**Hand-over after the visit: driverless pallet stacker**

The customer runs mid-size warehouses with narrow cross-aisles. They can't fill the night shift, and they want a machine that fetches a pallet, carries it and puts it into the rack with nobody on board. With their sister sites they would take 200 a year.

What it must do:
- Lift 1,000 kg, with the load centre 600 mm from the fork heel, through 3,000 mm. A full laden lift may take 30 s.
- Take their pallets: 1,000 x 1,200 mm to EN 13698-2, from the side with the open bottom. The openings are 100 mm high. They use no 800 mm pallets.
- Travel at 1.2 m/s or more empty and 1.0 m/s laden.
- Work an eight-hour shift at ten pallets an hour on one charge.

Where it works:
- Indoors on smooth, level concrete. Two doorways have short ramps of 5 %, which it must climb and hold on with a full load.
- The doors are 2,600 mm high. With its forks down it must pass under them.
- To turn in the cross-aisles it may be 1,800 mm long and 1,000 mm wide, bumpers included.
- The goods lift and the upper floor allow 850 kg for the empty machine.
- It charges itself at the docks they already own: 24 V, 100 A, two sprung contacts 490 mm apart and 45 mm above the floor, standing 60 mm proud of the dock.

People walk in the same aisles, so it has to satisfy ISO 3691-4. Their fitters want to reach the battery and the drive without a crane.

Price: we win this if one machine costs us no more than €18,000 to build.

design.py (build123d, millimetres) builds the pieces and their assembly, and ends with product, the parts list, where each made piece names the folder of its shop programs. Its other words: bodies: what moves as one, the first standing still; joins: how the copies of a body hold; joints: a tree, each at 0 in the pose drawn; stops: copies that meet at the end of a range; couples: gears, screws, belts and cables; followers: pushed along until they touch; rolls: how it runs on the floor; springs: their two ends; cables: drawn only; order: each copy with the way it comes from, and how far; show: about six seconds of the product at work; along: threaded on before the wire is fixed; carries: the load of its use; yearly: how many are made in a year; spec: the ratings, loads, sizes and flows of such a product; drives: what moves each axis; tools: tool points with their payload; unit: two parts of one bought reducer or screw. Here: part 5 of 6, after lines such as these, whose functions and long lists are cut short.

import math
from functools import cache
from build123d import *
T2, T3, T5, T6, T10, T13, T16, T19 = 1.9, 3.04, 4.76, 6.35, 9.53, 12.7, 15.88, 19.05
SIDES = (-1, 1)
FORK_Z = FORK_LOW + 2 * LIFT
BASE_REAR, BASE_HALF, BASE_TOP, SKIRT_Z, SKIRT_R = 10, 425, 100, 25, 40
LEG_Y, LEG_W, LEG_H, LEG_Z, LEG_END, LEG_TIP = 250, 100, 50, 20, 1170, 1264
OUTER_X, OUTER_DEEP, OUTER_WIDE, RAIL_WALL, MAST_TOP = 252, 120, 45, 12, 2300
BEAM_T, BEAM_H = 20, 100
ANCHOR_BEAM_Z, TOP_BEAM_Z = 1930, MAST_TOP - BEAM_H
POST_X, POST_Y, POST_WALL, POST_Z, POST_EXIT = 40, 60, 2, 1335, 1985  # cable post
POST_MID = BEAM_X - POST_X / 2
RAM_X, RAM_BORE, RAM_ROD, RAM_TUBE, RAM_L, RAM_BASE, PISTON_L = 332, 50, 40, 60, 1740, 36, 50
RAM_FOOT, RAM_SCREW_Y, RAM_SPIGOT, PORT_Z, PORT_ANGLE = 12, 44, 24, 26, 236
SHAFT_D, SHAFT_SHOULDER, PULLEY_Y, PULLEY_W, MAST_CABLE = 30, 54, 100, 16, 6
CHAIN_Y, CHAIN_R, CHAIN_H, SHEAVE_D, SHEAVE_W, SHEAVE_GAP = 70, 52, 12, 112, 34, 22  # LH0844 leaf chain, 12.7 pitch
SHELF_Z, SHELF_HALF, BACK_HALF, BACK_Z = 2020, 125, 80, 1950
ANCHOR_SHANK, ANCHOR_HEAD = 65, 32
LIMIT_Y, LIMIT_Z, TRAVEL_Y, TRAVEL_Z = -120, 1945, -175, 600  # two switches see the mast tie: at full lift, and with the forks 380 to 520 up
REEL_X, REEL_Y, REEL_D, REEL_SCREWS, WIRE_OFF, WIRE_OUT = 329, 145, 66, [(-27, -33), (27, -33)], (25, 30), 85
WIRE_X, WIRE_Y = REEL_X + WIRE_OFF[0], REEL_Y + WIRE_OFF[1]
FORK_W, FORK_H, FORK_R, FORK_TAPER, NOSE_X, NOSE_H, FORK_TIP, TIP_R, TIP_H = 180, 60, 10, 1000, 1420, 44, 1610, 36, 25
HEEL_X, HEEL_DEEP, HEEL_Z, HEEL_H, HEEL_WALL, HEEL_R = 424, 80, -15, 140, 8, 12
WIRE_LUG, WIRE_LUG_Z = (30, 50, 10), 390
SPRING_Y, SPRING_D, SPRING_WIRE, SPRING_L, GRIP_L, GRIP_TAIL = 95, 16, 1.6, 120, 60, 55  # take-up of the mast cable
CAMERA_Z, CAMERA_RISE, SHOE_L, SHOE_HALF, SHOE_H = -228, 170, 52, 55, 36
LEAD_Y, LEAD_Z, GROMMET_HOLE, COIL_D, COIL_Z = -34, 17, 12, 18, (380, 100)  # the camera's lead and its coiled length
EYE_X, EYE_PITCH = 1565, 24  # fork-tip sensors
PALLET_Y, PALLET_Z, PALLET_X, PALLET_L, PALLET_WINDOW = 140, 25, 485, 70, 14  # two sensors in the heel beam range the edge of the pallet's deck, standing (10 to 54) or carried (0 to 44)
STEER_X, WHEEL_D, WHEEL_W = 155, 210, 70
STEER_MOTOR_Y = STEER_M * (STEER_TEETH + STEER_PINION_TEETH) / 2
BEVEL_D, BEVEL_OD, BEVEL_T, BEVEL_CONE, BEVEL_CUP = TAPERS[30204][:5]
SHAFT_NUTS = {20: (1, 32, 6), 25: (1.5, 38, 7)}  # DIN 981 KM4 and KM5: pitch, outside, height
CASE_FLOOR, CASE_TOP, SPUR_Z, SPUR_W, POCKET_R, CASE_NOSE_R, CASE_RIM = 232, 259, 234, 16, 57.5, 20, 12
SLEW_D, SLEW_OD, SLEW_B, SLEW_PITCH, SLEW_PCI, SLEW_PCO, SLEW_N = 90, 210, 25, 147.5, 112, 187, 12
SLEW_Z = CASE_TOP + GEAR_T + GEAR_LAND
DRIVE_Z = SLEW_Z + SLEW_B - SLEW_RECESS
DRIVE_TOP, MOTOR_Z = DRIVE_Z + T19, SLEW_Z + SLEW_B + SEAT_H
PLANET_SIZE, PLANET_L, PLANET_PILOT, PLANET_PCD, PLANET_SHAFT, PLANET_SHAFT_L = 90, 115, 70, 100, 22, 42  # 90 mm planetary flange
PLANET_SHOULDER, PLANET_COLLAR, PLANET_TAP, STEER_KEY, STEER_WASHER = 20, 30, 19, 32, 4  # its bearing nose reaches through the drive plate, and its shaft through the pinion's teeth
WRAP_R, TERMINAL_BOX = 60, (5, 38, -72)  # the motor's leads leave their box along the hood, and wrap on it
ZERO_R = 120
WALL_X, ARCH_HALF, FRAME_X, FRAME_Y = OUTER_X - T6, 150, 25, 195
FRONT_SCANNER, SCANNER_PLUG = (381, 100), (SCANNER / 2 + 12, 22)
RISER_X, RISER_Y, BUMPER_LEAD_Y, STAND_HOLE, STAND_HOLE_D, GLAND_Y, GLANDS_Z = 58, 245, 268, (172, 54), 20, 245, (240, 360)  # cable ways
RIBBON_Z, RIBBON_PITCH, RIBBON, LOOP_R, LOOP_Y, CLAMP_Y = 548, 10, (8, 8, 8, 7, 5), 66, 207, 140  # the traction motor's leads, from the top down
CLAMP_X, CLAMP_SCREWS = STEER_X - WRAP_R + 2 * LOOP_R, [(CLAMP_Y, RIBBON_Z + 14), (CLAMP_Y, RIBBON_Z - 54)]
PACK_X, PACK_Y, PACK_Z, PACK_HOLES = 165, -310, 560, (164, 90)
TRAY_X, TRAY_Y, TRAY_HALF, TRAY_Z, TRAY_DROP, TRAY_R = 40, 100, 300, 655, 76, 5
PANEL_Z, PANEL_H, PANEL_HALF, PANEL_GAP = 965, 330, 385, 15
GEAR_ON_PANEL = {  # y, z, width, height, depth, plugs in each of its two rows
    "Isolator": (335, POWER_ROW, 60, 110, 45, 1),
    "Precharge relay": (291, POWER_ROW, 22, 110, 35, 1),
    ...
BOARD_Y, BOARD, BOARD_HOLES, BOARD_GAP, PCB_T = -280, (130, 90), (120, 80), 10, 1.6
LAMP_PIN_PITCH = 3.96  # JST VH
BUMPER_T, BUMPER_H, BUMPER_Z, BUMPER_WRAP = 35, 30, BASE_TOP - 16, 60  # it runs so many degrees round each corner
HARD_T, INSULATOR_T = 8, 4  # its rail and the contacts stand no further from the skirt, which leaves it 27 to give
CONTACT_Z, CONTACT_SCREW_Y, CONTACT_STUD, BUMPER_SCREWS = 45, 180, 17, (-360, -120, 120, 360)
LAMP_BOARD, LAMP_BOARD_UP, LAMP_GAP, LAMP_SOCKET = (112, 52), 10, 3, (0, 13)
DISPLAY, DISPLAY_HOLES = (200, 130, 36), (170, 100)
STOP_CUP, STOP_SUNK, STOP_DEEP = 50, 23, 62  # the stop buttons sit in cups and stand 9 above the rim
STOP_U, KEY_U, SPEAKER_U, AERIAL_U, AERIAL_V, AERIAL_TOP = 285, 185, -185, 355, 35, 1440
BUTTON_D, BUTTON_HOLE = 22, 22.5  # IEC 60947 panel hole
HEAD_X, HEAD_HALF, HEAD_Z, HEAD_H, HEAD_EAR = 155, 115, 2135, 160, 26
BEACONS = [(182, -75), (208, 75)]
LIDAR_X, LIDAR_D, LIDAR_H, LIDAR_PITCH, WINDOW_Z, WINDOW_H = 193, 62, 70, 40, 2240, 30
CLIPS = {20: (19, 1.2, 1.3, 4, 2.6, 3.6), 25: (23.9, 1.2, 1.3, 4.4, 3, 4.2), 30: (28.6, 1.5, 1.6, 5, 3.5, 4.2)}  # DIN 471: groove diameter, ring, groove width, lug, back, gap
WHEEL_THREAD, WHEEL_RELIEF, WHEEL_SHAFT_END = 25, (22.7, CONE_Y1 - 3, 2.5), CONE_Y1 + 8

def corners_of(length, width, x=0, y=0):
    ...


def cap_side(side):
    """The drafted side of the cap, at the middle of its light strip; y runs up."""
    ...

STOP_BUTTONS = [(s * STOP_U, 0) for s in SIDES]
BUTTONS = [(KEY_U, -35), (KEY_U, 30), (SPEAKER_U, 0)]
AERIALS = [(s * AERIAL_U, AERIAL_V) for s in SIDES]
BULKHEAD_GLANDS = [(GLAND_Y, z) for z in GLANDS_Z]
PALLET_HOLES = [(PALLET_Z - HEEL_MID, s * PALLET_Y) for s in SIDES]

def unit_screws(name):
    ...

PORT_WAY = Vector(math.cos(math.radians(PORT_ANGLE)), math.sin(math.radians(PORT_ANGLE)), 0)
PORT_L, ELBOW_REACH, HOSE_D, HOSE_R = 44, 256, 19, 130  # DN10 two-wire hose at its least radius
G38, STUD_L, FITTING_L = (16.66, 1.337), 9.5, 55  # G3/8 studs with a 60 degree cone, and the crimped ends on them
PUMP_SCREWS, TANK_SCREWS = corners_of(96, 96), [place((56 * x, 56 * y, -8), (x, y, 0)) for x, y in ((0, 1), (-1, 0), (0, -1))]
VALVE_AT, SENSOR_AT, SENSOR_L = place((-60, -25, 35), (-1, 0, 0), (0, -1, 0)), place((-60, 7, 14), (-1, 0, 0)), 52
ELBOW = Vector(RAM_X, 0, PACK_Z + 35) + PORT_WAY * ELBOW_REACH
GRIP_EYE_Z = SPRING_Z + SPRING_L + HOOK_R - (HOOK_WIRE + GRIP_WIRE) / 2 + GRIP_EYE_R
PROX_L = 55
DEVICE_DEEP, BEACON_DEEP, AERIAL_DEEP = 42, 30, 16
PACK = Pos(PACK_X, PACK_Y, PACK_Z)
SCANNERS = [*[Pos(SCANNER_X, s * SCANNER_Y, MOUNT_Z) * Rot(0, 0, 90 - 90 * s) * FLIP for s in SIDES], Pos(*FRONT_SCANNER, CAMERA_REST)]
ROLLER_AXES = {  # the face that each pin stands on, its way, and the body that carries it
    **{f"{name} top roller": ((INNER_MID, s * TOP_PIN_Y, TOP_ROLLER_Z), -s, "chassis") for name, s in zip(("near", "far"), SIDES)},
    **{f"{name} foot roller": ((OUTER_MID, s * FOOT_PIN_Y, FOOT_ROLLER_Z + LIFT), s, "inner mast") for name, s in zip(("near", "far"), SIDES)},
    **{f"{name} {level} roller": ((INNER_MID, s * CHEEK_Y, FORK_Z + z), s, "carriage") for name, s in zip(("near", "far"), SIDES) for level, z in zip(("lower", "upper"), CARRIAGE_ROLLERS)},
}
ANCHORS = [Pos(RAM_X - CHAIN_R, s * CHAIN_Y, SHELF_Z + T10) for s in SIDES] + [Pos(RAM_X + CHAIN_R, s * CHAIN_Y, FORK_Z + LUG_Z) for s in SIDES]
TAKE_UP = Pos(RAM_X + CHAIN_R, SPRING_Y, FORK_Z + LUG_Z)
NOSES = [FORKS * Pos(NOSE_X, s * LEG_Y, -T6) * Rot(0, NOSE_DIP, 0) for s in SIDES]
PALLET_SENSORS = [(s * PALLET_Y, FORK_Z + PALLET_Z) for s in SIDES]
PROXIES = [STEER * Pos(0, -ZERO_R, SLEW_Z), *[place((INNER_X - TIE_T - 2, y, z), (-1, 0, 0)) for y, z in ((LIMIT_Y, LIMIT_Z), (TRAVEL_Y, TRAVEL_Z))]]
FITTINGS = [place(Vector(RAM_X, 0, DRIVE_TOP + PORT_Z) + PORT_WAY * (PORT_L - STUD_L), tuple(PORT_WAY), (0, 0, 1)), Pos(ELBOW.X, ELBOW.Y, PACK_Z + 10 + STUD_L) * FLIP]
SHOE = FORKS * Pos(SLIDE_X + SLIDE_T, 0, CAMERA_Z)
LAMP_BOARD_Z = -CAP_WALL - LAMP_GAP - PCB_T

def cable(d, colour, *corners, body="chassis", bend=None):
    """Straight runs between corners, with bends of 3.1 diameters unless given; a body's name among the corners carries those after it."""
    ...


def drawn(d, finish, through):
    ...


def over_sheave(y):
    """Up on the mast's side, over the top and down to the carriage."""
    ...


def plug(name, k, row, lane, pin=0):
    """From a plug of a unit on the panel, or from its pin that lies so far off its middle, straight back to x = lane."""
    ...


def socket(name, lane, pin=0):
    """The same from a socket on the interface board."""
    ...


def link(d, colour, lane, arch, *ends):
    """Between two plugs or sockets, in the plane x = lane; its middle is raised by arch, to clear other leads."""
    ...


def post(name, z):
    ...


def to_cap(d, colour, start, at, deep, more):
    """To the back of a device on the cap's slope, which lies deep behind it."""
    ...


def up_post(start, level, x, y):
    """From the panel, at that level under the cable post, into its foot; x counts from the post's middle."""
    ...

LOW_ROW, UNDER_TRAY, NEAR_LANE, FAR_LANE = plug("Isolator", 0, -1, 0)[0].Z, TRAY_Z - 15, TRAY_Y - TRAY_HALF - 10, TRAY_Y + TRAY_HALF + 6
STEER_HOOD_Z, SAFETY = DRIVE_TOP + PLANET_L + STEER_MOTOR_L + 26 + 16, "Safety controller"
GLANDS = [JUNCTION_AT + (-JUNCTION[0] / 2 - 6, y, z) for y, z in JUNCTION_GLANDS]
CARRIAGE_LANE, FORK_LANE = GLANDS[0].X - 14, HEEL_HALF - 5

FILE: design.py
CHAIN_END = 18 + ANCHOR_HEAD


def down_to(start, drop, y, z):
    """From a plug across to y, falling by drop, and down beside the battery, which stays free to slide out."""
    return [*start, (start[1].X, y, start[1].Z - drop), (start[1].X, y, z)]


def charging_lead(name, side, colour, x, y, z):
    riser = side * RISER_Y
    return cable(9, colour, (BASE_REAR + CONTACT_STUD, riser, CONTACT_Z), (RISER_X, riser, CONTACT_Z), (RISER_X, riser, DRIVE_TOP + 80), (x, y, TRAY_Z - 160), (x, y, z), *post(name, z)[::-1])


def to_scanner(k):
    return [(SCANNERS[k] * Pos(0, SCANNER_PLUG[0] + out, SCANNER_PLUG[1])).position for out in (20, 0)]


def through_wall(k):
    """Forward through a gland in the bulkhead, and on behind the mast tie."""
    return [(x, *BULKHEAD_GLANDS[k]) for x in (WALL_X - 50, OUTER_X + 18)]


def motor_lead(k, colour, start, drop):
    """One core of the band to the steered motor. It wraps on the hood, and its loop round the steering motor rolls 47 each way as the wheel turns."""
    d, z, level, riser = RIBBON[k], RIBBON_Z - k * RIBBON_PITCH, UNDER_TRAY - (k + 1) * RIBBON_PITCH, CLAMP_Y - 40 - k * RIBBON_PITCH
    fixed = cable(d, colour, (CLAMP_X, CLAMP_Y + 10, z), (CLAMP_X, riser, z), (CLAMP_X, riser, level), (CLAMP_X, -ZERO_R, level), *down_to(start, drop, NEAR_LANE, level)[::-1])
    loop = [("chassis", (CLAMP_X - LOOP_R * (1 + math.cos(a)), LOOP_Y + LOOP_R * math.sin(a), z), (math.sin(a), math.cos(a), 0)) for a in (0, math.pi / 2, math.pi)]
    wrap = [*[("steering", (STEER_X + x, -WRAP_R, z), (-1, 0, 0)) for x in (TERMINAL_BOX[0], 0)], ("chassis", (STEER_X - WRAP_R, 2, z), (0, 1, 0))]
    return drawn(d, fixed["finish"], wrap + loop + fixed["through"])


def steering_lead(d, colour, start, drop, lane, x, y):
    """Under the battery tray to a plug on the steering motor; x and y count from its axis."""
    end = (STEER_X + x, STEER_MOTOR_Y + y)
    return cable(d, colour, *down_to(start, drop, lane, UNDER_TRAY), (start[1].X, 0, UNDER_TRAY), (*end, UNDER_TRAY), (*end, STEER_HOOD_Z))


def lamp_lead(side, name, lane, drop):
    end = [cap_side(side).from_local_coords((*LAMP_SOCKET, LAMP_BOARD_Z - z)) for z in (30, 0)]
    start = socket(name, lane)
    return cable(4, "grey", *start, (lane, start[1].Y, end[0].Z - drop), (end[0].X, end[0].Y - side * 25, end[0].Z - drop), *end)


def beacon_lead(k, side, lane, level):
    """To the green or the white lamp; side -1 is its black wire and 1 its red one."""
    y, end = 4 * k - 2 + side, (BEACONS[k][0] + 6 * side, BEACONS[k][1])
    start = socket(("green lamp", "white lamp")[k], lane, -side * LAMP_PIN_PITCH / 2)
    turn = HEAD_Z + 40 - 5 * abs(y)
    return cable(1.4, "red" if side > 0 else "black", *up_post(start, level, -5, y), (POST_MID - 5, y, turn), (*end, turn), (*end, HEAD_Z + HEAD_H - BEACON_DEEP))


def fork_lead(side, gland):
    y, low = side * FORK_LANE, FORK_Z - 35
    return cable(4, "black", gland, (CARRIAGE_LANE, gland.Y, gland.Z), (CARRIAGE_LANE, y, gland.Z - 40), (CARRIAGE_LANE, y, low), (LEG_TIP + 20, y, low + 10),
                 *[(NOSES[side > 0] * Pos(x, 0, -7)).position for x in (0, EYE_X - NOSE_X - 15)], body="carriage")


def pallet_lead(gland, y, z):
    return cable(4, "black", gland, (CARRIAGE_LANE, gland.Y, gland.Z), (CARRIAGE_LANE, y, gland.Z - 100), (CARRIAGE_LANE, y, z), (PALLET_X - PALLET_L, y, z), body="carriage")


def mast_cable(lane, level):
    """The spring pulls it taut over its pulley, by the grip; behind the grip it hangs in a slack loop."""
    fixed = cable(MAST_CABLE, "black", *up_post(plug("Computer", 4, 1, lane), level, 0, 12), (POST_MID, 12, POST_EXIT), (POST_MID, PULLEY_Y, POST_EXIT), (RAM_X - CHAIN_R, PULLEY_Y, POST_EXIT), (RAM_X - CHAIN_R, PULLEY_Y, SHELF_Z + 40))
    x, low, box = RAM_X + CHAIN_R, TAKE_UP.position.Z + GRIP_EYE_Z + GRIP_TAIL - 25, GLANDS[0]
    moving = cable(MAST_CABLE, "black", (x, PULLEY_Y, box.Z + 40), (x, PULLEY_Y, low), (x, PULLEY_Y + 50, low), (x, PULLEY_Y + 50, box.Z), (x + 6, box.Y, box.Z), box, body="carriage")
    return drawn(MAST_CABLE, "black rubber", fixed["through"] + over_sheave(PULLEY_Y) + moving["through"])


def camera_lead():
    """Its coiled length is drawn as a straight rod of the coil's size"""
    x, gland = CARRIAGE_LANE - 8, GLANDS[3]
    top, foot = [(x, LEAD_Y, FORK_Z + z) for z in COIL_Z]
    return [cable(5, "#1c8a50", gland, (x, gland.Y, gland.Z), top, body="carriage"), cable(COIL_D, "#1c8a50", top, "camera", foot, body="carriage"),
            cable(5, "#1c8a50", foot, (x, LEAD_Y, FORK_Z + CAMERA_Z + LEAD_Z), SHOE.position + (12, LEAD_Y, LEAD_Z), body="camera")]

# Supply rails, both with a return wire of their own; nothing on board is above 30 V
#   Power, 24 V, 221 A with all three motors at their rating and 322 A at their peaks: battery, isolator (350 A), main fuse (250 A), contactor (350 A),
#     fuse block; 50 mm2. The contacts on the skirt charge the battery at 100 A; 25 mm2.
#   Precharge, 2.6 A at most: 15 A branch fuse, relay and 10 ohm, fuse block. It bridges the open contactor and fills the drives' capacitors in half a second;
#     the contactor closes only when all three report the battery's voltage to within 1 V.
#   Logic, 24 V, 10 A: 15 A branch fuse, converter (enabled by the key switch), then safety controller, computer, interface board and the logic of the three
#     drives, which stays up with the contactor open. The buffer holds this rail for 3 s after the battery has tripped or a fuse has blown.
# Loads
#   Traction motor, 80 A and 160 A peak: 100 A outlet, traction drive, three single cores of 16 mm2. Its encoder and the brake's first stage share a lead to the
#     same drive; the encoder's safe channels and the brake's second stage share one to the safety controller.
#   Steering motor, 21 A and 42 A peak: 30 A outlet, steering drive, 3 x 2.5 mm2. Its encoder and the zero switch go to the same drive.
#   Pump motor, 120 A: 150 A outlet, pump controller, 35 mm2. Lowering valve, 1 A, light strips and head lamps: interface board.
#   Lidar, display, speaker, aerials and the carriage's junction box (camera, two pallet sensors): computer. A pallet is home when both
#     sensors find its deck 35 from the heel, just clear of the ribs' radius, and left behind when their readings grow as the truck backs away.
#   CAN bus: computer, battery, the three drives and the interface board.
# Safety controller
#   Inputs: stop buttons, reset button, bumper, three scanners, the safe channels of the traction and steering encoders, the height encoder on the
#     chassis, the travel-height and upper limit switches, the tilt sensor, and the pressure sensor, which lies on the cylinder's side of the check valve.
#   It switches the scanners' fields by speed and steering angle; at 1.5 m/s they allow 2.2 m to stop, plus the way run before the brake bites.
#     It allows 1.5 m/s empty and 1.2 m/s laden (over 22 bar, 50 kg), and these only with the forks
#     at travel height, 380 to 520, where they and the camera are above the front scanner's window; else 0.3 m/s and half the traction torque, and 0.1 m/s
#     where the rear fields are muted at the charger.
#     Once the floor leans by 1 degree, it blocks lifting above 520, and travel with the forks higher than that; they can still be lowered.
#   A stop is a ramp of 1 m/s2 on the drives; then it takes the torque off all three, so that the brake falls in, and cuts the lowering valve's supply, so that
#     it closes. After a scanner's stop the contactor stays closed; stop buttons, bumper, key and faults drop it too.
#   If the ramp fails, the brake stops the truck alone. Its first stage, 3 N m or 570 N at the tyre, slows the empty truck by 0.1 g with rolling resistance; at full lift its legs would
#     rise at 0.135 g. Laden with the forks at 520 or lower, the second falls in with it: 10 N m or 1,900 N, which is 1.07 m/s2 and 0.67 m from 1.2 m/s at rated load.
#     Else the second follows at standstill or after 3 s, as the empty truck takes 2.9 s to stop down a ramp. Parked or dead, both are on, and hold the rated load on a slope of 10 %.
#   The rated load takes 117 bar at rest and up to 130 bar rising, at an efficiency of 0.9. Above 142 bar for half a second (1,100 to 1,150 kg) it stops the pump;
#     the relief valve opens at 160. Under 11 bar while lowering, the forks rest on something and the chains go slack: it closes the valve.
# Signal cables have several cores. The ties that bind the looms, and the clips in the forks and the post, aren't drawn
CABLES = [
    # The two leaf chains are drawn as round strands of their height
    *[drawn(CHAIN_H, "blackened steel", [("chassis", ANCHORS[k].position + (0, 0, CHAIN_END), (0, 0, 1)), *over_sheave(s * CHAIN_Y), ("carriage", ANCHORS[k + 2].position + (0, 0, CHAIN_END), (0, 0, -1))]) for k, s in enumerate(SIDES)],
    # The height encoder's wire, and the pressure hose, DN10
    drawn(0.8, "stainless steel", [("chassis", (WIRE_X, WIRE_Y, DRIVE_TOP + WIRE_OUT), (0, 0, 1)), ("carriage", (WIRE_X, WIRE_Y, FORK_Z + WIRE_LUG_Z - 14), (0, 0, 1))]),
    cable(HOSE_D, "black", (FITTINGS[0] * Pos(0, 0, FITTING_L)).position, (ELBOW.X, ELBOW.Y, DRIVE_TOP + PORT_Z), (FITTINGS[1] * Pos(0, 0, FITTING_L)).position, bend=HOSE_R),
    # Power rail
    cable(12, "red", *post("plus", LOW_ROW), plug("Isolator", 0, -1, 0)[0]),
    link(12, "red", 130, 0, ("Isolator", 0, 1), ("Main fuse", 1, 1)),
    link(12, "red", 105, 0, ("Main fuse", 1, -1), ("Contactor", 1, -1)),
    link(12, "red", 105, 0, ("Contactor", 0, 1), ("Fuse block", 0, 1)),
    link(4, "red", 160, 0, ("Main fuse", 0, 1), ("Precharge relay", 0, 1, 4)),
    link(4, "red", 130, 0, ("Precharge relay", 0, -1), ("Fuse block", 3, 1, -8)),
    cable(12, "black", *post("minus", LOW_ROW), plug("Fuse block", 2, -1, 0)[0]),
    link(10, "red", 125, 0, ("Fuse block", 3, 1), ("Traction drive", 1, 1, 4)),
    link(10, "black", 120, 0, ("Fuse block", 3, -1), ("Traction drive", 1, -1, 4)),
    link(11, "red", 110, 20, ("Fuse block", 1, 1), ("Pump controller", 0, 1)),
    link(11, "black", 115, 50, ("Fuse block", 1, -1), ("Pump controller", 0, -1)),
    link(6, "red", 150, 50, ("Fuse block", 2, 1), ("Steering drive", 0, 1)),
    link(6, "black", 100, 30, ("Fuse block", 0, -1, 4), ("Steering drive", 0, -1)),
    charging_lead("charge plus", 1, "red", 80, FAR_LANE, 970),
    charging_lead("charge minus", -1, "black", 50, NEAR_LANE, 970),
    # Motors and valve
    motor_lead(0, "orange", plug("Traction drive", 5, -1, 126), 50),
    motor_lead(1, "orange", plug("Traction drive", 4, -1, 117), 50),
    motor_lead(2, "orange", plug("Traction drive", 3, -1, 108), 50),
    motor_lead(3, "#1c8a50", plug("Traction drive", 2, -1, 99), 50),
    steering_lead(9, "orange", plug("Steering drive", 1, -1, 144), 60, -230, 0, -13),
    steering_lead(6, "#1c8a50", plug("Steering drive", 2, -1, 70), 80, -230, -4, 17),
    cable(4, "black", *down_to(plug("Steering drive", 2, 1, 155), 120, -215, DRIVE_TOP + 60), (STEER_X, -ZERO_R, DRIVE_TOP + 60), (STEER_X, -ZERO_R, SLEW_Z + PROX_L)),
    *[cable(11, colour, *plug("Pump controller", k, -1, 110), (110, PACK_Y + y, PACK_Z + 390), (PACK_X - 20, PACK_Y + y, PACK_Z + 320), (PACK_X - 20, PACK_Y + y, PACK_Z + 278)) for colour, k, y in (("red", 1, 28), ("black", 2, -28))],
    cable(5, "black", *down_to(socket("valve", 80), 200, PACK_Y - 25, PACK_Z + 69)),
    # Logic rail and bus
    link(4, "red", 155, 0, ("Main fuse", 0, -1), ("Converter", 1, -1)),
    link(4, "black", 125, 0, ("Fuse block", 0, -1, -4), ("Converter", 0, -1)),
    link(5, "grey", 135, 0, ("Converter", 3, -1), (SAFETY, 0, -1)),
    link(5, "grey", 135, -30, ("Converter", 2, -1), ("Computer", 0, -1)),
    link(5, "grey", 145, -20, ("Converter", 3, 1), "supply"),
    link(5, "grey", 130, 10, ("Converter", 2, -1, -6), ("Supply buffer", 0, 1)),
    link(4, "grey", 135, 0, ("Supply buffer", 0, -1, -4), ("Traction drive", 5, 1)),
    link(4, "grey", 155, 0, ("Supply buffer", 0, -1, 4), ("Steering drive", 2, 1, 6)),
    link(4, "grey", 135, 0, ("Supply buffer", 1, -1, 4), ("Pump controller", 2, 1)),
    link(5, "purple", 140, 0, ("Computer", 6, -1), "bus"),
    cable(5, "purple", *plug("Computer", 3, -1, 70), *post("bus", 1060)[::-1]),
    link(5, "purple", 135, 0, ("Computer", 2, -1), ("Traction drive", 2, 1)),
    link(5, "purple", 140, 10, ("Traction drive", 3, 1), ("Steering drive", 1, 1, -6)),
    link(5, "purple", 135, -20, ("Steering drive", 1, 1, 6), ("Pump controller", 1, 1)),
    link(5, "#1c8a50", 135, 0, ("Computer", 0, 1, -4), (SAFETY, 7, 1)),
    # Stop circuit
    link(4, "yellow", 125, 0, (SAFETY, 1, -1), ("Contactor", 1, 1)),
    link(4, "yellow", 110, 0, (SAFETY, 1, 1), ("Precharge relay", 0, -1, -5)),
    link(4, "yellow", 115, 0, (SAFETY, 4, 1), ("Pump controller", 3, 1)),
    link(4, "yellow", 130, 0, (SAFETY, 8, -1, -4), ("Traction drive", 0, 1)),
    link(4, "yellow", 130, 0, (SAFETY, 8, -1, 4), ("Steering drive", 1, 1)),
    link(4, "yellow", 135, -10, (SAFETY, 8, 1), "valve supply"),
    link(4, "yellow", 100, 0, (SAFETY, 2, 1), ("Tilt sensor", 0, 1)),
    to_cap(4, "yellow", plug(SAFETY, 0, 1, 135), STOP_BUTTONS[0], STOP_DEEP, 20),
    to_cap(4, "yellow", plug(SAFETY, 6, 1, 125), STOP_BUTTONS[1], STOP_DEEP, 50),
    to_cap(4, "grey", plug("Converter", 0, 1, 135), BUTTONS[0], DEVICE_DEEP, 40),
    to_cap(4, "yellow", plug(SAFETY, 5, 1, 125), BUTTONS[1], DEVICE_DEEP, 20),
    cable(5, "#1c8a50", *down_to(plug(SAFETY, 4, -1, 60), 60, -235, PACK_Z - 60), (RISER_X - 20, -270, DRIVE_TOP + 60), to_scanner(0)[0] + (0, 0, 60), *to_scanner(0)),
    cable(5, "#1c8a50", *down_to(plug(SAFETY, 2, -1, 65, -4), 50, FAR_LANE, DRIVE_Z), to_scanner(1)[0] + (0, 0, 60), *to_scanner(1)),
    cable(5, "#1c8a50", *down_to(plug(SAFETY, 3, -1, 115, -4), 120, FAR_LANE, DRIVE_TOP), (WALL_X - 50, GLAND_Y, DRIVE_Z - 20), *through_wall(0), (OUTER_X + 18, STAND_HOLE[0], 150), (OUTER_X + 18, *STAND_HOLE), *to_scanner(2)),
    cable(4, "yellow", *down_to(plug(SAFETY, 2, -1, 55, 4), 50, FAR_LANE, DRIVE_TOP + 60), (RISER_X - 15, BUMPER_LEAD_Y, DRIVE_Z), (RISER_X - 15, BUMPER_LEAD_Y, BUMPER_Z), (BASE_REAR, BUMPER_LEAD_Y, BUMPER_Z)),
    motor_lead(4, "yellow", plug(SAFETY, 6, -1, 90), 200),
    steering_lead(5, "yellow", plug(SAFETY, 5, -1, 80), 60, -230, 4, 9),
    cable(5, "yellow", *down_to(plug(SAFETY, 3, -1, 105, 4), 120, FAR_LANE, GLANDS_Z[1] + 60), *through_wall(1), (OUTER_X + 18, REEL_Y, GLANDS_Z[1]), (REEL_X - REEL_D / 2 - 6, REEL_Y, GLANDS_Z[1])),
    cable(4, "yellow", *down_to(plug(SAFETY, 7, -1, 100, 4), 40, -230, TRAVEL_Z - 40), *[(PROXIES[2] * Pos(0, 0, PROX_L + out)).position - (0, 0, down) for out, down in ((20, 40), (20, 0), (0, 0))]),
    cable(4, "yellow", *down_to(plug(SAFETY, 7, -1, 35, -4), 60, PACK_Y + 7, PACK_Z + 14), (PACK * SENSOR_AT * Pos(0, 0, SENSOR_L)).position),
    cable(4, "yellow", *up_post(plug(SAFETY, 3, 1, 135), 10, -4, -14), *[(POST_MID - 4, y, POST_EXIT - 2) for y in (-14, -80)], (POST_MID - 10, LIMIT_Y, POST_EXIT - 2), (POST_MID - 10, LIMIT_Y, LIMIT_Z), (PROXIES[1] * Pos(0, 0, PROX_L)).position),
    # Cap and mast head
    to_cap(5, "grey", plug("Computer", 3, 1, 140), (0, 0), 14, 15),
    to_cap(1.4, "black", plug("Computer", 1, 1, 145, 4), (SPEAKER_U + 6, 0), DEVICE_DEEP, 10),
    to_cap(1.4, "red", plug("Computer", 1, 1, 145, -4), (SPEAKER_U - 6, 0), DEVICE_DEEP, 10),
    to_cap(3, "black", plug("Computer", 0, 1, 115, 4), AERIALS[0], AERIAL_DEEP, 20),
    to_cap(3, "black", plug("Computer", 6, 1, 145), AERIALS[1], AERIAL_DEEP, 15),
    lamp_lead(-1, "near strip", 175, 30),
    lamp_lead(1, "far strip", 165, 40),
    beacon_lead(0, -1, 190, 15),
    beacon_lead(0, 1, 195, 20),
    beacon_lead(1, -1, 190, 10),
    beacon_lead(1, 1, 195, 15),
    cable(5, "#1c8a50", *up_post(plug("Computer", 2, 1, 140), 40, 4, 0), (POST_MID + 4, 0, HEAD_Z + 50), (LIDAR_X, LIDAR_D / 2 + 20, HEAD_Z + 50), *[(LIDAR_X, LIDAR_D / 2 + y, HEAD_Z + HEAD_H - 18) for y in (20, 0)]),
    # Carriage
    mast_cable(130, 35),
    *[fork_lead(side, gland) for side, gland in zip(SIDES, GLANDS[1:3])],
    *[pallet_lead(gland, *at) for gland, at in zip(GLANDS[4:], PALLET_SENSORS)],
    *camera_lead(),
]


# ================================================================ Product
S235, S355, SHEET, IRON = "mild steel S235", "structural steel S355", "steel DC01", "ductile iron"
BLACK, BLUE, ZINC, BRIGHT, OXIDE = "#161718 paint", "#1f6ff0 paint", "zinc steel", "bright steel", "blackened steel"


def made(material, finish, *names):
    return {name: {"folder": name.lower().replace(" ", "_"), "material": material, "finish": finish} for name in names}


def bought(what, material, finish, grams, *threads):
    return {"bought": what, "material": material, "finish": finish, "grams": grams, **({"threads": list(threads)} if threads else {})}


def thread(male, d, pitch, start, end):
    return {"male": male, "d": d, "pitch": pitch, "from": list(start), "to": list(end)}


def standard(what, *names, finish=ZINC):
    return {name: {"bought": what, "finish": finish} for name in names}


def copies(name, *numbers):
    """Name-1 to Name-n for one number, else just the numbers given."""
    return [f"{name}-{k}" for k in (range(1, numbers[0] + 1) if len(numbers) == 1 else numbers)]


def one(*names):
    return [f"{name}-1" for name in names]


def put(names, way=None, travel=0, path=None):
    step = {"put": [names] if isinstance(names, str) else names}
    return step | ({"path": [list(p) for p in path]} if path else {"from": list(way), "travel": travel} if way else {})


def group(name, *steps):
    return {"group": name, "steps": list(steps)}


def welds(name, *others):
    return [[name, other, "weld"] for other in others]


def hinge(name, on_body, at, axis, **more):
    return {"name": name, "type": "hinge", "on": on_body, "moves": name, "at": list(at), "axis": list(axis), **more}


def slide(name, on_body, at, low, high, **more):
    return {"name": name, "type": "slide", "on": on_body, "moves": name, "at": list(at), "axis": [0, 0, 1], "range": [low, high], **more}


TRACTION = "servo motor 110 mm flange, 24 V 1.5 kW 4.8 N m 3000 rpm, with 10 N m spring-applied brake in two stages of 3 and 7, hand release, and magnetic encoder with two safe channels"
STEERING = "servo motor 24 V 400 W 1.27 N m 3000 rpm with absolute safety encoder and planetary gearbox 35:1, 90 mm flange, keyed shaft 22 x 42 with M8 centre thread, 4 kN radial"
BEVEL_SET = "spiral bevel reducer set 9:45, module 2.5, lapped"
SLEWING = "bolted crossed roller bearing 90 x 210 x 25, through holes in both rings, static 76.8 kN"
DRIVE_WHEEL = "polyurethane drive wheel 210 x 70, keyed bore 25, cast iron centre, 1000 kg"
CYLINDER = "single-acting hydraulic lift cylinder 50/40 x 1500, 180 bar, with burst valve, G3/8"
CASTOR = "spring-loaded stabiliser castor, polyurethane wheel 100 x 32, 400 kg, sprung 10 mm each way, 1 kN at ride height and 84 N/mm"
EDGE = "safety switch edge 30 x 35 x 900 on an aluminium rail, with bent ends; it switches at 5 mm and gives 27"
STOP_BUTTON = "recessed emergency stop switch in a flush cup M50 x 1.5, red mushroom head 40, two NC channels"
TOUCH_PANEL = "touch display 7 inch, 24 V 5 W, surface mounted"
CONTACTS = "AGV charging contact plate, 2 poles, 100 A"
PANEL_THREAD = thread(True, BUTTON_D, 1.5, (0, 0, -14), (0, 0, 0))
UNITS = {
    "Isolator": ("battery isolator 24 V 350 A, with extension shaft and lockable knob", "#b02018 plastic", 400),
    "Precharge relay": ("precharge module: relay 24 V 10 A with a resistor of 10 ohm 25 W", "grey plastic", 130),
    "Main fuse": ("two-way fuse holder with a common inlet, 250 A strip fuse and 15 A branch fuse", "black plastic", 200),
    "Contactor": ("DC contactor 350 A, coil 24 V", "dark grey plastic", 700),
    "Fuse block": ("distribution block, plus and minus bars, fused outlets 150 A, 100 A and 30 A", "grey plastic", 500),
    "Traction drive": ("servo drive 24 V, 80 A, 160 A peak, separate logic supply, CAN, safe stop and safe torque off, brake output", "#2b2f36 paint", 1300),
    "Steering drive": ("servo drive 24 V, 25 A, 60 A peak, separate logic supply, CAN, safe torque off", "#2b2f36 paint", 600),
    "Pump controller": ("DC pump motor controller 24 V 200 A, separate logic supply, CAN, safe torque off", "aluminium", 1500),
    "Converter": ("isolated DC/DC converter 24 V to 24 V, 240 W", "aluminium", 600),
    "Safety controller": ("safety controller 24 V 10 W, two channels, 24 safe inputs, safe speed, position and analogue inputs, 8 safe outputs and a safety relay", "#e8c010 plastic", 700),
    "Computer": ("fanless vehicle computer 24 V 35 W, Ethernet switch, CAN, Wi-Fi and 5G", "#3a4250 paint", 1900),
    "Supply buffer": ("capacitor buffer module 24 V 10 A, 400 J, with its own charging limiter", "aluminium", 250),
    "Tilt sensor": ("safety inclinometer, two axes, two analogue channels, gyro-compensated, for a vertical wall, 24 V", "#26282b paint", 150),
}

PIECES = {
    **made(S355, BLACK, "Leg", "Leg cheek", "Foot plate", "Ram stand", "Ram seat", "Camera stop", "Bulkhead", "Outer rail", "Cabinet beam", "Anchor beam", "Top beam", "Frame plate", "Ledge", "Castor mount",
           "Drive plate", "Front plate", "Inner rail", "Track rail", "Mast crown", "Chain keeper", "Mast tie", "Yoke", "Roller boss", "Anchor back", "Anchor shelf",
           "Heel beam", "Heel spacer", "Heel stub", "Carriage cheek", "Roller pin", "Brow beam", "Chain lug", "Wire lug", "Fork", "Outer rib", "Inner rib", "Nose plate", "Nose cheek"),
    **made(S235, BLACK, "Gear guard", "Cable post", "Deck", "Skirt", "Skirt lug", "Castor shim", "Near side plate", "Far side plate", "Battery tray", "Mast guard"),
    **made(SHEET, BLACK, "Head housing", "Camera shoe", "Console plate"),
    **made(SHEET, BLUE, "Blue cover"),
    **made("ABS", "#161718 plastic", "Cap"),
    **made("PC", "#fff6e8 plastic", "White lens"),
    **made("PC", "#d01c14 plastic", "Red lens"),
    **made("FR4", "green", "Lamp board", "Interface board"),
    **made("aluminium 5052-H32", "aluminium", "Electrical panel"),
    **made("acetal (POM)", "black plastic", "Cable pulley", "Thrust pad"),
    **made("brass C360", "brass", "Slide guide"),
    **made(S355, OXIDE, "Roller block", "Slide bar", "Roller spacer", "Bevel sleeve", "Cup sleeve", "Motor seat", "Gear cover"),
    **made("steel C45", OXIDE, "Load axle", "Sheave"),
    **made("alloy steel 42CrMo4", BRIGHT, "Sheave shaft", "Wheel shaft", "Steering gear"),
    **made("case-hardening steel 16MnCr5", BRIGHT, "Spur wheel", "Motor pinion", "Steering pinion"),
    **made(IRON, "#59626b paint", "Gear housing", "Gear case"),
    "Load roller": bought("polyurethane load roller 80 x 70 on a steel core, for two 6204 bearings, 700 kg", "polyurethane on steel", "#26201e rubber", 1000),
    **{f"{name} bearing {ring} ring": bought(f"sealed deep groove ball bearing {size}", "bearing steel", BRIGHT, grams * share) for ring, share in (("outer", 0.55), ("inner", 0.45))
       for name, size, grams in (("Load", "20 x 47 x 14, 6204-2RS", 110), ("Sheave", "25 x 52 x 15, 6205-2RS", 130))},
    "Fork buffer": bought("rubber buffer 20 x 10 with M6 x 15 stud", "rubber", "black rubber", 8, thread(True, 6, 1, (0, 0, -15), (0, 0, 0))),
    "Castor plate": bought(CASTOR, ZINC, ZINC, 880),
    "Castor spring": bought(CASTOR, "spring steel", OXIDE, 170),
    "Castor stem": bought(CASTOR, ZINC, ZINC, 400),
    "Castor fork": bought(CASTOR, ZINC, ZINC, 350),
    "Castor wheel": bought(CASTOR, "polyurethane on nylon", "#3a3a3c plastic", 198),
    "Wheel seal": bought("rotary shaft seal 40 x 62 x 7, type A, nbr", "rubber", "black rubber", 24),
    "End cap": bought("rubber-covered sealing cap 62 x 8, nbr", "rubber", "black rubber", 28),
    "Input seal": bought("rotary shaft seal 35 x 52 x 7, type A, nbr", "rubber", "black rubber", 18),
    "Cover O-ring": {"bought": "ORING 114x2", "material": "rubber NBR", "finish": "black rubber"},
    "Wheel bearing cup": bought("taper roller bearing 32006, 30 x 55 x 17", "bearing steel", "ground steel", 60),
    "Wheel bearing cone": bought("taper roller bearing 32006, 30 x 55 x 17", "bearing steel", "ground steel", 110),
    "Bevel bearing cup": bought("taper roller bearing 30204, 20 x 47 x 15.25", "bearing steel", "ground steel", 48),
    "Bevel bearing cone": bought("taper roller bearing 30204, 20 x 47 x 15.25", "bearing steel", "ground steel", 75),
    "Needle bearing": bought("drawn cup needle roller bearing HK1210, 12 x 16 x 10", "bearing steel", BRIGHT, 5),
    **{name: bought(f"self-locking slotted shaft nut M{d} x {SHAFT_NUTS[d][0]}, sizes of DIN 981", "steel", OXIDE, d, thread(False, d, SHAFT_NUTS[d][0], (0, 0, 0), (0, 0, SHAFT_NUTS[d][2])))
       for name, d in (("Wheel shaft nut", WHEEL_THREAD), ("Pinion nut", BEVEL_D))},
    "Crown shim": bought("shim ring 30 x 36 x 0.5, steel", "steel", BRIGHT, 1.2),
    "Pinion shim": bought("shim ring 20 x 28 x 0.5, steel, DIN 988", "steel", BRIGHT, 1.2),
    "Bevel shim": bought("bearing shim ring 43 x 47 x 0.5, steel", "steel", BRIGHT, 1.1),
    "Pad shim": bought("shim ring 20 x 28 x 1, steel, DIN 988", "steel", BRIGHT, 2.4),
    "Support ring": bought("support ring 30 x 42 x 2.5, spring steel, DIN 988", "spring steel", BRIGHT, 13),
    **{name: bought("slotted spring pin ISO 8752 10 x 40, heavy duty, 70.16 kN", "spring steel", "oiled spring steel", 15) for name in ("Stop pin", "Plate pin")},
    "Wheel key": bought("parallel key DIN6885 A 8 x 7 x 40, steel C45", "steel C45", BRIGHT, 17),
    "Crown key": bought("parallel key DIN6885 A 8 x 7 x 25, steel C45", "steel C45", BRIGHT, 10),
    "Spur key": bought("parallel key DIN6885 A 6 x 6 x 20, steel C45", "steel C45", BRIGHT, 5),
    "Pinion key": bought("parallel key DIN6885 A 6 x 6 x 25, steel C45", "steel C45", BRIGHT, 7),
    "Steering key": bought("parallel key DIN6885 A 6 x 6 x 32, steel C45", "steel C45", BRIGHT, 9),
    "Crown wheel": bought(BEVEL_SET, "hardened steel", "ground steel", 840),
    "Bevel pinion": bought(BEVEL_SET, "hardened steel", "ground steel", 270, thread(True, BEVEL_D, 1, (0, 0, SPUR_Z + SPUR_W - 2), (0, 0, CASE_TOP - 2))),
    "Oil plug": bought("screw plug DIN 908 M10 x 1 with seal", "steel", ZINC, 8, thread(True, 10, 1, (0, 0, -8), (0, 0, 0))),
    "Vent plug": bought("breather plug M8 x 1 with sintered filter and seal", "brass", "brass", 5, thread(True, 8, 1, (0, 0, -8), (0, 0, 0))),
    "Wheel centre": bought(DRIVE_WHEEL, "cast iron", "#59626b paint", 4300),
    "Tyre": bought(DRIVE_WHEEL, "polyurethane", "#b5502a rubber", 950),
    "Wheel washer": bought("hardened shaft end washer 10.5 x 36 x 6", "steel", OXIDE, 44),
    "Steering washer": bought("hardened shaft end washer 8.4 x 30 x 4", "steel", OXIDE, 20),
    "Slewing outer ring": bought(SLEWING, "bearing steel", "ground steel", 3041),
    "Slewing inner ring": bought(SLEWING, "bearing steel", "ground steel", 1859),
    "Traction stator": bought(TRACTION, "aluminium", "black anodised aluminium", 2000),
    "Traction winding": bought(TRACTION, "copper and electrical steel", "copper", 3200),
    "Traction rotor": bought(TRACTION, "steel", BRIGHT, 2000),
    "Brake disc": bought(TRACTION, "steel hub with linings", "black linings", 220),
    "Brake coil": bought(TRACTION, "steel", ZINC, 1900),
    "Traction encoder": bought(TRACTION, "FR4", "green", 20),
    "Traction hood": bought(TRACTION, "aluminium", "aluminium", 260),
    "Steering gearbox": bought(STEERING, "steel", "grey paint", 2200),
    "Steering output": bought(STEERING, "steel", BRIGHT, 1250, thread(False, 8, 1.25, *[(0, 0, z - PLANET_SHOULDER - PLANET_SHAFT_L) for z in (0, PLANET_TAP)])),
    "Steering stator": bought(STEERING, "aluminium", "black anodised aluminium", 480),
    "Steering winding": bought(STEERING, "copper and electrical steel", "copper", 600),
    "Steering rotor": bought(STEERING, "steel", BRIGHT, 380),
    "Steering encoder": bought(STEERING, "FR4", "green", 10),
    "Steering hood": bought(STEERING, "PA6", "black plastic", 50),
    "Proximity switch": bought("inductive proximity switch M12 x 1, 24 V, 4 mm", "brass", "nickel", 30, thread(True, 12, 1, (0, 0, 4), (0, 0, PROX_L))),
    **{name: bought("lock nut M12 x 1", "brass", "nickel", 4, thread(False, 12, 1, (0, 0, 0), (0, 0, 4))) for name in ("Switch nut", "Sensor nut", "Aerial nut")},
    **{name: bought("panel nut M22 x 1.5", "PA6", "grey plastic", 4, thread(False, BUTTON_D, 1.5, (0, 0, 0), (0, 0, 6))) for name in ("Lamp nut", "Button nut")},
    "Guide roller hub": bought("sealed mast roller bearing 30 x 80.6 x 24, static 30 kN", "bearing steel", BRIGHT, 170),
    "Guide roller": bought("sealed mast roller bearing 30 x 80.6 x 24, static 30 kN", "bearing steel", BRIGHT, 580),
    "Foot roller hub": bought("sealed mast roller bearing 30 x 95.6 x 24, static 30 kN", "bearing steel", BRIGHT, 170),
    "Foot roller": bought("sealed mast roller bearing 30 x 95.6 x 24, static 30 kN", "bearing steel", BRIGHT, 970),
    **{name: bought(f"shaft circlip DIN 471 {d} x {CLIPS[d][1]}, groove {CLIPS[d][0]} x {CLIPS[d][2]}", "spring steel", OXIDE, d / 12) | {"flexible": True}
       for name, d in (("Axle circlip", 20), ("Sheave circlip", 25), ("Roller circlip", 30))},
    "Cylinder barrel": bought(CYLINDER, "steel", BLACK, 13500, thread(True, *G38, *[Vector(0, 0, PORT_Z) + PORT_WAY * out for out in (PORT_L - STUD_L - 2, PORT_L)])),
    "Cylinder rod": bought(CYLINDER, "steel, hard chromed", "chrome", 18200),
    "Rod seal": bought(CYLINDER, "polyurethane", "#2060b0 rubber", 5),
    "Piston seal": bought(CYLINDER, "polyurethane", "#2060b0 rubber", 5),
    "Chain anchor": bought("leaf chain anchor bolt M12 with clevis pin, for LH0844", "alloy steel", OXIDE, 140, thread(True, 12, 1.75, (0, 0, 18 - ANCHOR_SHANK), (0, 0, 18))),
    "Cable gland": {"bought": "GLAND M12", "finish": "black plastic"},
    "Grommet": bought("rubber grommet for a 12 mm hole, 12 x 8, 2 mm panel", "rubber", "black rubber", 1) | {"flexible": True},
    "Post grommet": bought("rubber grommet for a 25 mm hole, 25 x 19, 2 mm panel", "rubber", "black rubber", 3) | {"flexible": True},
    "Spring eye": bought("eye bolt M6 x 12", "steel", ZINC, 9, thread(True, 6, 1, (0, 0, -12), (0, 0, 0))),
    "Cable spring": bought("extension spring 1.6 x 16, body 80 free and 120 fitted, 0.45 N/mm, 70 mm more travel", "spring steel", ZINC, 38),
    "Cable grip": bought("cable support grip for 6 mm cable, wire mesh with offset eye", "stainless steel", "stainless steel", 12),
    "Loop clamp": bought("split cable clamp for five leads, two M6 screws", "PA6", "black plastic", 50),
    "Height encoder": bought("draw-wire safety encoder 3.5 m, absolute, two channels, 24 V", "aluminium", "aluminium", 650),
    "Wire end": bought("draw-wire end stud M5", "stainless steel", "stainless steel", 6, thread(True, 5, 0.8, (0, 0, 0), (0, 0, 10))),
    "Valve block": bought("hydraulic power pack manifold with 3.4 ml gear pump, strainer, check valve and relief at 160 bar", "aluminium", "aluminium", 4200,
                          thread(True, *G38, *[ELBOW - PACK.position - (0, 0, down) for down in (11, 25)]), thread(False, 14, 1.5, SENSOR_AT.position, (SENSOR_AT * Pos(0, 0, -16)).position),
                          *[thread(False, 6, 1, (*p, 70), (*p, 56)) for p in PUMP_SCREWS], thread(False, 20, 1.5, VALVE_AT.position, (VALVE_AT * Pos(0, 0, -24)).position),
                          *[thread(False, 5, 0.8, (at * Pos(0, 0, -3)).position, (at * Pos(0, 0, -14)).position) for at in TANK_SCREWS]),
    "Oil tank": bought("power pack oil tank 5.5 l with neck seal and breather, filled with 4.7 l of hydraulic oil", "HDPE", "#e8e0c0 plastic", 4700),
    "Pump motor": bought("DC pump motor 24 V 2.2 kW, 114 mm frame, with coupling", "steel", "black paint", 8200),
    "Lowering valve": bought("proportional lowering valve cartridge M20 x 1.5, normally closed, with manual override, coil 24 V 22 W", "steel", "black plastic", 350, thread(True, 20, 1.5, (0, 0, 0), (0, 0, -20))),
    "Pressure sensor": bought("pressure transmitter 0 to 250 bar, two channels, M14 x 1.5, 24 V", "stainless steel", "stainless steel", 90, thread(True, 14, 1.5, (0, 0, 0), (0, 0, -12))),
    "Hose fitting": bought("crimped hose end DN10 with G3/8 swivel nut", "steel", ZINC, 110, thread(False, *G38, (0, 0, 0), (0, 0, STUD_L))),
    "Photo eye": bought("photoelectric sensor 24 V, background suppression", "PBT", "#1c4fa0 plastic", 25),
    "Pallet sensor": bought("photoelectric distance sensor M12 x 1, 20 to 400 mm, 24 V", "brass", "nickel", 35, thread(True, 12, 1, (0, 0, 4), (0, 0, PALLET_L))),
    "Depth camera": bought("depth camera 0.2 to 5 m, Ethernet, 24 V 4 W", "aluminium", "dark grey paint", 110, *[thread(False, 3, 0.5, (0, s * 22.5, 0), (0, s * 22.5, 8)) for s in SIDES]),
    "Junction box": bought("sensor junction box IP65 with Ethernet I/O, 24 V 3 W", "aluminium", "#23272e paint", 900),
    "Battery": bought("lithium iron phosphate battery 24 V 180 Ah, 350 A peak, with handles, hoisting eyes, protection, thermistors, CAN manager and a fused charging port that is dead away from the charger", "steel", "#3c4652 paint", 58000),
    **{name: bought("hexagon weld nut DIN 929 M6", "steel", BLACK, 3, thread(False, 6, 1, (0, 0, -0.6), (0, 0, 5))) for name in ("Cover nut", "Tray nut")},
    "Cover stud": bought("weld stud ISO 13918 PT M8 x 12", "steel", BLUE, 5),
    "Cover grip": bought("snap-in pocket handle 100 x 30, for 2 mm sheet", "PA6", "#1f6ff0 plastic", 20) | {"flexible": True},
    "Panel post": bought("male-female hexagon standoff M6 x 15 + 8, 10 across flats, brass", "brass", "brass", 11, thread(True, 6, 1, (0, 0, -1.5), (0, 0, -8)), thread(False, 6, 1, (0, 0, PANEL_GAP), (0, 0, PANEL_GAP - 12))),
    "Board post": bought("male-female hexagon standoff M3 x 10 + 6, 5.5 across flats, brass", "brass", "brass", 2, thread(True, 3, 0.5, (0, 0, -0.75), (0, 0, -6)), thread(False, 3, 0.5, (0, 0, BOARD_GAP), (0, 0, BOARD_GAP - 6))),
    **{name: bought(what, "aluminium", finish, grams) for name, (what, finish, grams) in UNITS.items()},
    "Isolator handle": bought(UNITS["Isolator"][0], "PA6", "#b02018 plastic", 110),
    "Safety scanner": bought("safety laser scanner 270 degrees, 5 m, 80 x 80 x 95, 24 V 6 W, Ethernet", "aluminium", "#26282b paint", 800),
    "Navigation lidar": bought("navigation lidar 40 m, 24 V 5 W, Ethernet", "aluminium", "#26282b paint", 280, *[thread(False, 4, 0.7, (0, s * LIDAR_PITCH / 2, 0), (0, s * LIDAR_PITCH / 2, 10)) for s in SIDES]),
    "Bumper": bought(EDGE, "EPDM rubber", "black rubber", 260),
    "Bumper rail": bought(EDGE, "aluminium", "black anodised aluminium", 420, *[thread(False, 5, 0.8, (0, y, 0), (-HARD_T, y, 0)) for y in BUMPER_SCREWS]),
    "Contact block": bought(CONTACTS, "PA6", "black plastic", 130),
    "Charging contact": bought(CONTACTS, "copper", "copper", 74, thread(True, 8, 1.25, (T5, 0, 0), (CONTACT_STUD, 0, 0))),
    "Green lamp": bought("LED signal lamp 22 mm, 24 V 0.5 W, green", "PC", "#20d070 plastic", 20, PANEL_THREAD),
    "White lamp": bought("LED signal lamp 22 mm, 24 V 0.5 W, white", "PC", "white plastic", 20, PANEL_THREAD),
    "Lamp spacer": bought("spacer sleeve M3 x 3, nylon", "PA6", "white plastic", 0.1),
    "Display": bought(TOUCH_PANEL, "aluminium", "#bcbedc paint", 750, *[thread(False, 4, 0.7, (*p, 0), (*p, 10)) for p in corners_of(*DISPLAY_HOLES)]),
    "Screen": bought(TOUCH_PANEL, "glass", "#7f95d8 plastic", 50),
    "Stop button": bought(STOP_BUTTON, "PA6", "#e8c010 plastic", 70, thread(True, STOP_CUP, 1.5, (0, 0, -20), (0, 0, 0))),
    "Stop button nut": bought("lock nut M50 x 1.5", "PA6", "grey plastic", 10, thread(False, STOP_CUP, 1.5, (0, 0, 0), (0, 0, 7))),
    "Stop button head": bought(STOP_BUTTON, "PA6", "red plastic", 14),
    "Key switch": bought("key selector switch 22 mm, 2 positions, 1 NO", "zinc", "chrome", 60, PANEL_THREAD),
    "Reset button": bought("push button 22 mm, 1 NO", "PA6", "#2a62c8 plastic", 30, PANEL_THREAD),
    "Speaker": bought("panel voice speaker 22 mm mount, 8 ohm 3 W", "ABS", "black plastic", 60, PANEL_THREAD),
    "Aerial": bought("Wi-Fi and 5G aerial, M12 x 1 bulkhead mount", "ABS", "black plastic", 35, thread(True, 12, 1, (0, 0, -AERIAL_DEEP), (0, 0, 0))),
    # The screws and nuts of the drive unit, running gear, mast and carriage are set with medium threadlocker
    **standard("ISO4762 M3x6", "Board screw"),
    **standard("ISO4762 M3x8", "Camera screw"),
    **standard("ISO4762 M4x20", "Eye screw"),
    **standard("ISO4762 M4x55", "Scanner screw"),
    **standard("ISO4762 M5x10", "Unit screw", "Junction screw"),
    **standard("ISO4762 M5x12", "Tank screw"),
    **standard("ISO4762 M5x16", "Encoder screw"),
    **standard("ISO4762 M6x10", "Slide stop"),
    **standard("ISO4762 M6x12", "Tray screw"),
    **standard("ISO4762 M6x16", "Pack screw", "Battery screw", "Panel screw"),
    **standard("ISO4762 M6x20", "Gear cover screw", "Steering motor screw", "Pump screw"),
    **standard("ISO4762 M6x30", "Guide screw"),
    **standard("ISO4762 M6x35", "Clamp screw"),
    **standard("ISO4762 M8x20", "Castor screw", "Steering end screw"),
    **standard("ISO4762 M8x25", "Housing screw", "Case screw", "Traction motor screw", "Cylinder screw"),
    **standard("ISO4762 M8x30", "Outer ring screw"),
    **standard("ISO4762 M8x55", "Inner ring screw"),
    **standard("ISO4762 M10x12", "Stop screw", finish=OXIDE),
    **standard("ISO4762 M10x25", "Anchor screw"),
    **standard("ISO4762 M10x30", "Wheel screw"),
    **standard("ISO4762 M12x40", "Drive screw"),
    **standard("ISO4026 M8x16", "Yoke set screw", finish=OXIDE),
    **standard("ISO10642 M6x16", "Skirt screw", finish=OXIDE),
    **standard("ISO10642 M10x30", "Block screw", finish=OXIDE),
    **standard("ISO7380 M4x10", "Lidar screw", finish=OXIDE),
    **standard("ISO7380 M4x12", "Display screw", finish=OXIDE),
    **standard("ISO7089 M5", "Cap washer", finish=OXIDE),
    **standard("ISO7089 M6", "Guard washer", finish=OXIDE),
    **standard("ISO7089 M10", "Stop washer", finish=OXIDE),
    **standard("ISO7380 M5x10", "Shoe screw", "Contact screw", finish=OXIDE),
    **standard("ISO7380 M5x12", "Head screw", "Cap screw", "Bumper screw", finish=OXIDE),
    **standard("ISO7380 M6x10", "Cover screw"),
    **standard("ISO7380 M6x12", "Guard screw", finish=OXIDE),
    **standard("ISO4026 M5x10", "Axle set screw", finish=OXIDE),
    **standard("ISO4026 M6x8", "Motor set screw", finish=OXIDE),
    **standard("ISO4032 M8", "Contact nut"),
    **standard("ISO4032 M12", "Anchor lock nut", "Anchor nut"),
    **standard("ISO2338 6x16", "Dowel", finish=BRIGHT),
    **standard("TAPPING 2.9x13", "Lens screw"),
}

PIECES["Drive plate"]["threads"] = [thread(False, 12, 1, (0, -ZERO_R, 0), (0, -ZERO_R, T19))]
PIECES["Bulkhead"]["threads"] = [thread(False, 12, pitch, (*at, 0), (*at, T6)) for pitch, at in ((1, (TRAVEL_Y, TRAVEL_Z)), *[(1.5, at) for at in BULKHEAD_GLANDS])]
PIECES["Wheel shaft"]["threads"] = [thread(True, WHEEL_THREAD, SHAFT_NUTS[WHEEL_THREAD][0], (0, 0, sum(WHEEL_RELIEF[1:])), (0, 0, WHEEL_SHAFT_END))]
PIECES["Heel beam"]["threads"] = [thread(False, 12, 1, (-HEEL_DEEP / 2, *at), (HEEL_WALL - HEEL_DEEP / 2, *at)) for at in PALLET_HOLES]
PIECES["Anchor beam"]["threads"] = [thread(False, 12, 1, (0, LIMIT_Y, LIMIT_Z - ANCHOR_BEAM_Z), (BEAM_T, LIMIT_Y, LIMIT_Z - ANCHOR_BEAM_Z))]

NEAR_FAR = list(zip(("near", "far"), SIDES, (1, 2)))
ROLLER_NAMES = copies("Guide roller", 2) + copies("Foot roller", 2) + copies("Guide roller", 3, 4, 5, 6)
HUB_NAMES = [name.replace("roller", "roller hub") for name in ROLLER_NAMES]
PIN_NAMES = copies("Roller block", 2) + copies("Roller boss", 2) + copies("Roller pin", 4)

pin_set = lambda *numbers: [name for k in numbers for name in (PIN_NAMES[k - 1], HUB_NAMES[k - 1], f"Roller circlip-{k}", f"Pad shim-{k}", f"Thrust pad-{k}")]
pair = lambda name, k: copies(name, 2 * k - 1, 2 * k)
UNIT_SCREWS = copies("Unit screw", sum(len(unit_screws(name)) for name in GEAR_ON_PANEL))
TRACTION_PARTS = one("Traction stator", "Traction winding", "Brake coil", "Traction encoder", "Traction hood")
STEERING_PARTS = one("Steering gearbox", "Steering stator", "Steering winding", "Steering encoder", "Steering hood")

BODIES = {
    "chassis": one("Bulkhead"),
    "steering": [*one("Gear housing", "Wheel seal", "Gear cover", "End cap", "Cover O-ring", "Cup sleeve", "Bevel shim", "Stop pin", "Gear case", "Vent plug", "Needle bearing", "Steering gear", "Input seal", "Slewing inner ring", "Motor seat"),
                 *TRACTION_PARTS, *copies("Oil plug", 2), *copies("Wheel bearing cup", 2), *copies("Gear cover screw", 6), *copies("Bevel bearing cup", 2), *copies("Dowel", 3), *copies("Housing screw", 4), *copies("Case screw", 6),
                 *copies("Inner ring screw", SLEW_N), *copies("Traction motor screw", 4)],
    "traction": [*one("Wheel shaft", "Wheel shaft nut", "Wheel key", "Crown key", "Crown wheel", "Wheel centre", "Tyre", "Wheel washer", "Wheel screw"), *copies("Wheel bearing cone", 2), *copies("Crown shim", 2)],
    "bevel shaft": [*one("Bevel pinion", "Bevel sleeve", "Spur key", "Spur wheel", "Pinion nut"), *copies("Bevel bearing cone", 2), *copies("Pinion shim", 2)],
    "traction rotor": one("Traction rotor", "Brake disc", "Motor pinion", "Pinion key", "Motor set screw"),
    "steering pinion": one("Steering output", "Steering key", "Steering pinion", "Steering washer", "Steering end screw"),
    "steering rotor": one("Steering rotor"),
    "inner mast": [*copies("Inner rail", 2), *copies("Track rail", 2), *copies("Chain keeper", 2), *one("Mast crown", "Mast tie", "Yoke", "Cylinder rod", "Piston seal", "Sheave shaft"), *copies("Yoke set screw", 2),
                   *copies("Stop screw", 4), *copies("Stop washer", 4), *pin_set(3, 4), *copies("Sheave bearing inner ring", 4), *copies("Sheave circlip", 3)],
    "carriage": [*one("Heel beam", "Brow beam", "Slide guide", "Junction box", "Wire lug", "Wire end", "Spring eye", "Cable spring", "Cable grip"),
                 *[c for name in ("Heel spacer", "Heel stub", "Carriage cheek", "Chain lug", "Fork", "Outer rib", "Inner rib", "Nose plate", "Photo eye", "Pallet sensor", "Sensor nut", "Junction screw") for c in copies(name, 2)],
                 *copies("Nose cheek", 4), *copies("Eye screw", 4), *copies("Guide screw", 4), *pin_set(5, 6, 7, 8),
                 *[c for name in ("Chain anchor", "Anchor lock nut", "Anchor nut") for c in copies(name, 3, 4)]],
    "camera": [*one("Slide bar", "Slide stop", "Camera shoe", "Grommet", "Depth camera"), *copies("Shoe screw", 2), *copies("Camera screw", 2)],
    "cable pulley": one("Cable pulley"),
    **{body: [name] for body, name in zip(ROLLER_AXES, ROLLER_NAMES)},
    **{f"{side} sheave": [f"Sheave-{k}", *pair("Sheave bearing outer ring", k)] for side, _, k in NEAR_FAR},
    **{f"{side} load roller": [f"Load roller-{k}", *pair("Load bearing outer ring", k)] for side, _, k in NEAR_FAR},
    **{f"{side} castor stem": [f"Castor stem-{k}"] for side, _, k in NEAR_FAR},
    **{f"{side} castor": [f"Castor fork-{k}"] for side, _, k in NEAR_FAR},
    **{f"{side} castor wheel": [f"Castor wheel-{k}"] for side, _, k in NEAR_FAR},
}

X, Y, Z = Vector(1, 0, 0), Vector(0, 1, 0), Vector(0, 0, 1)
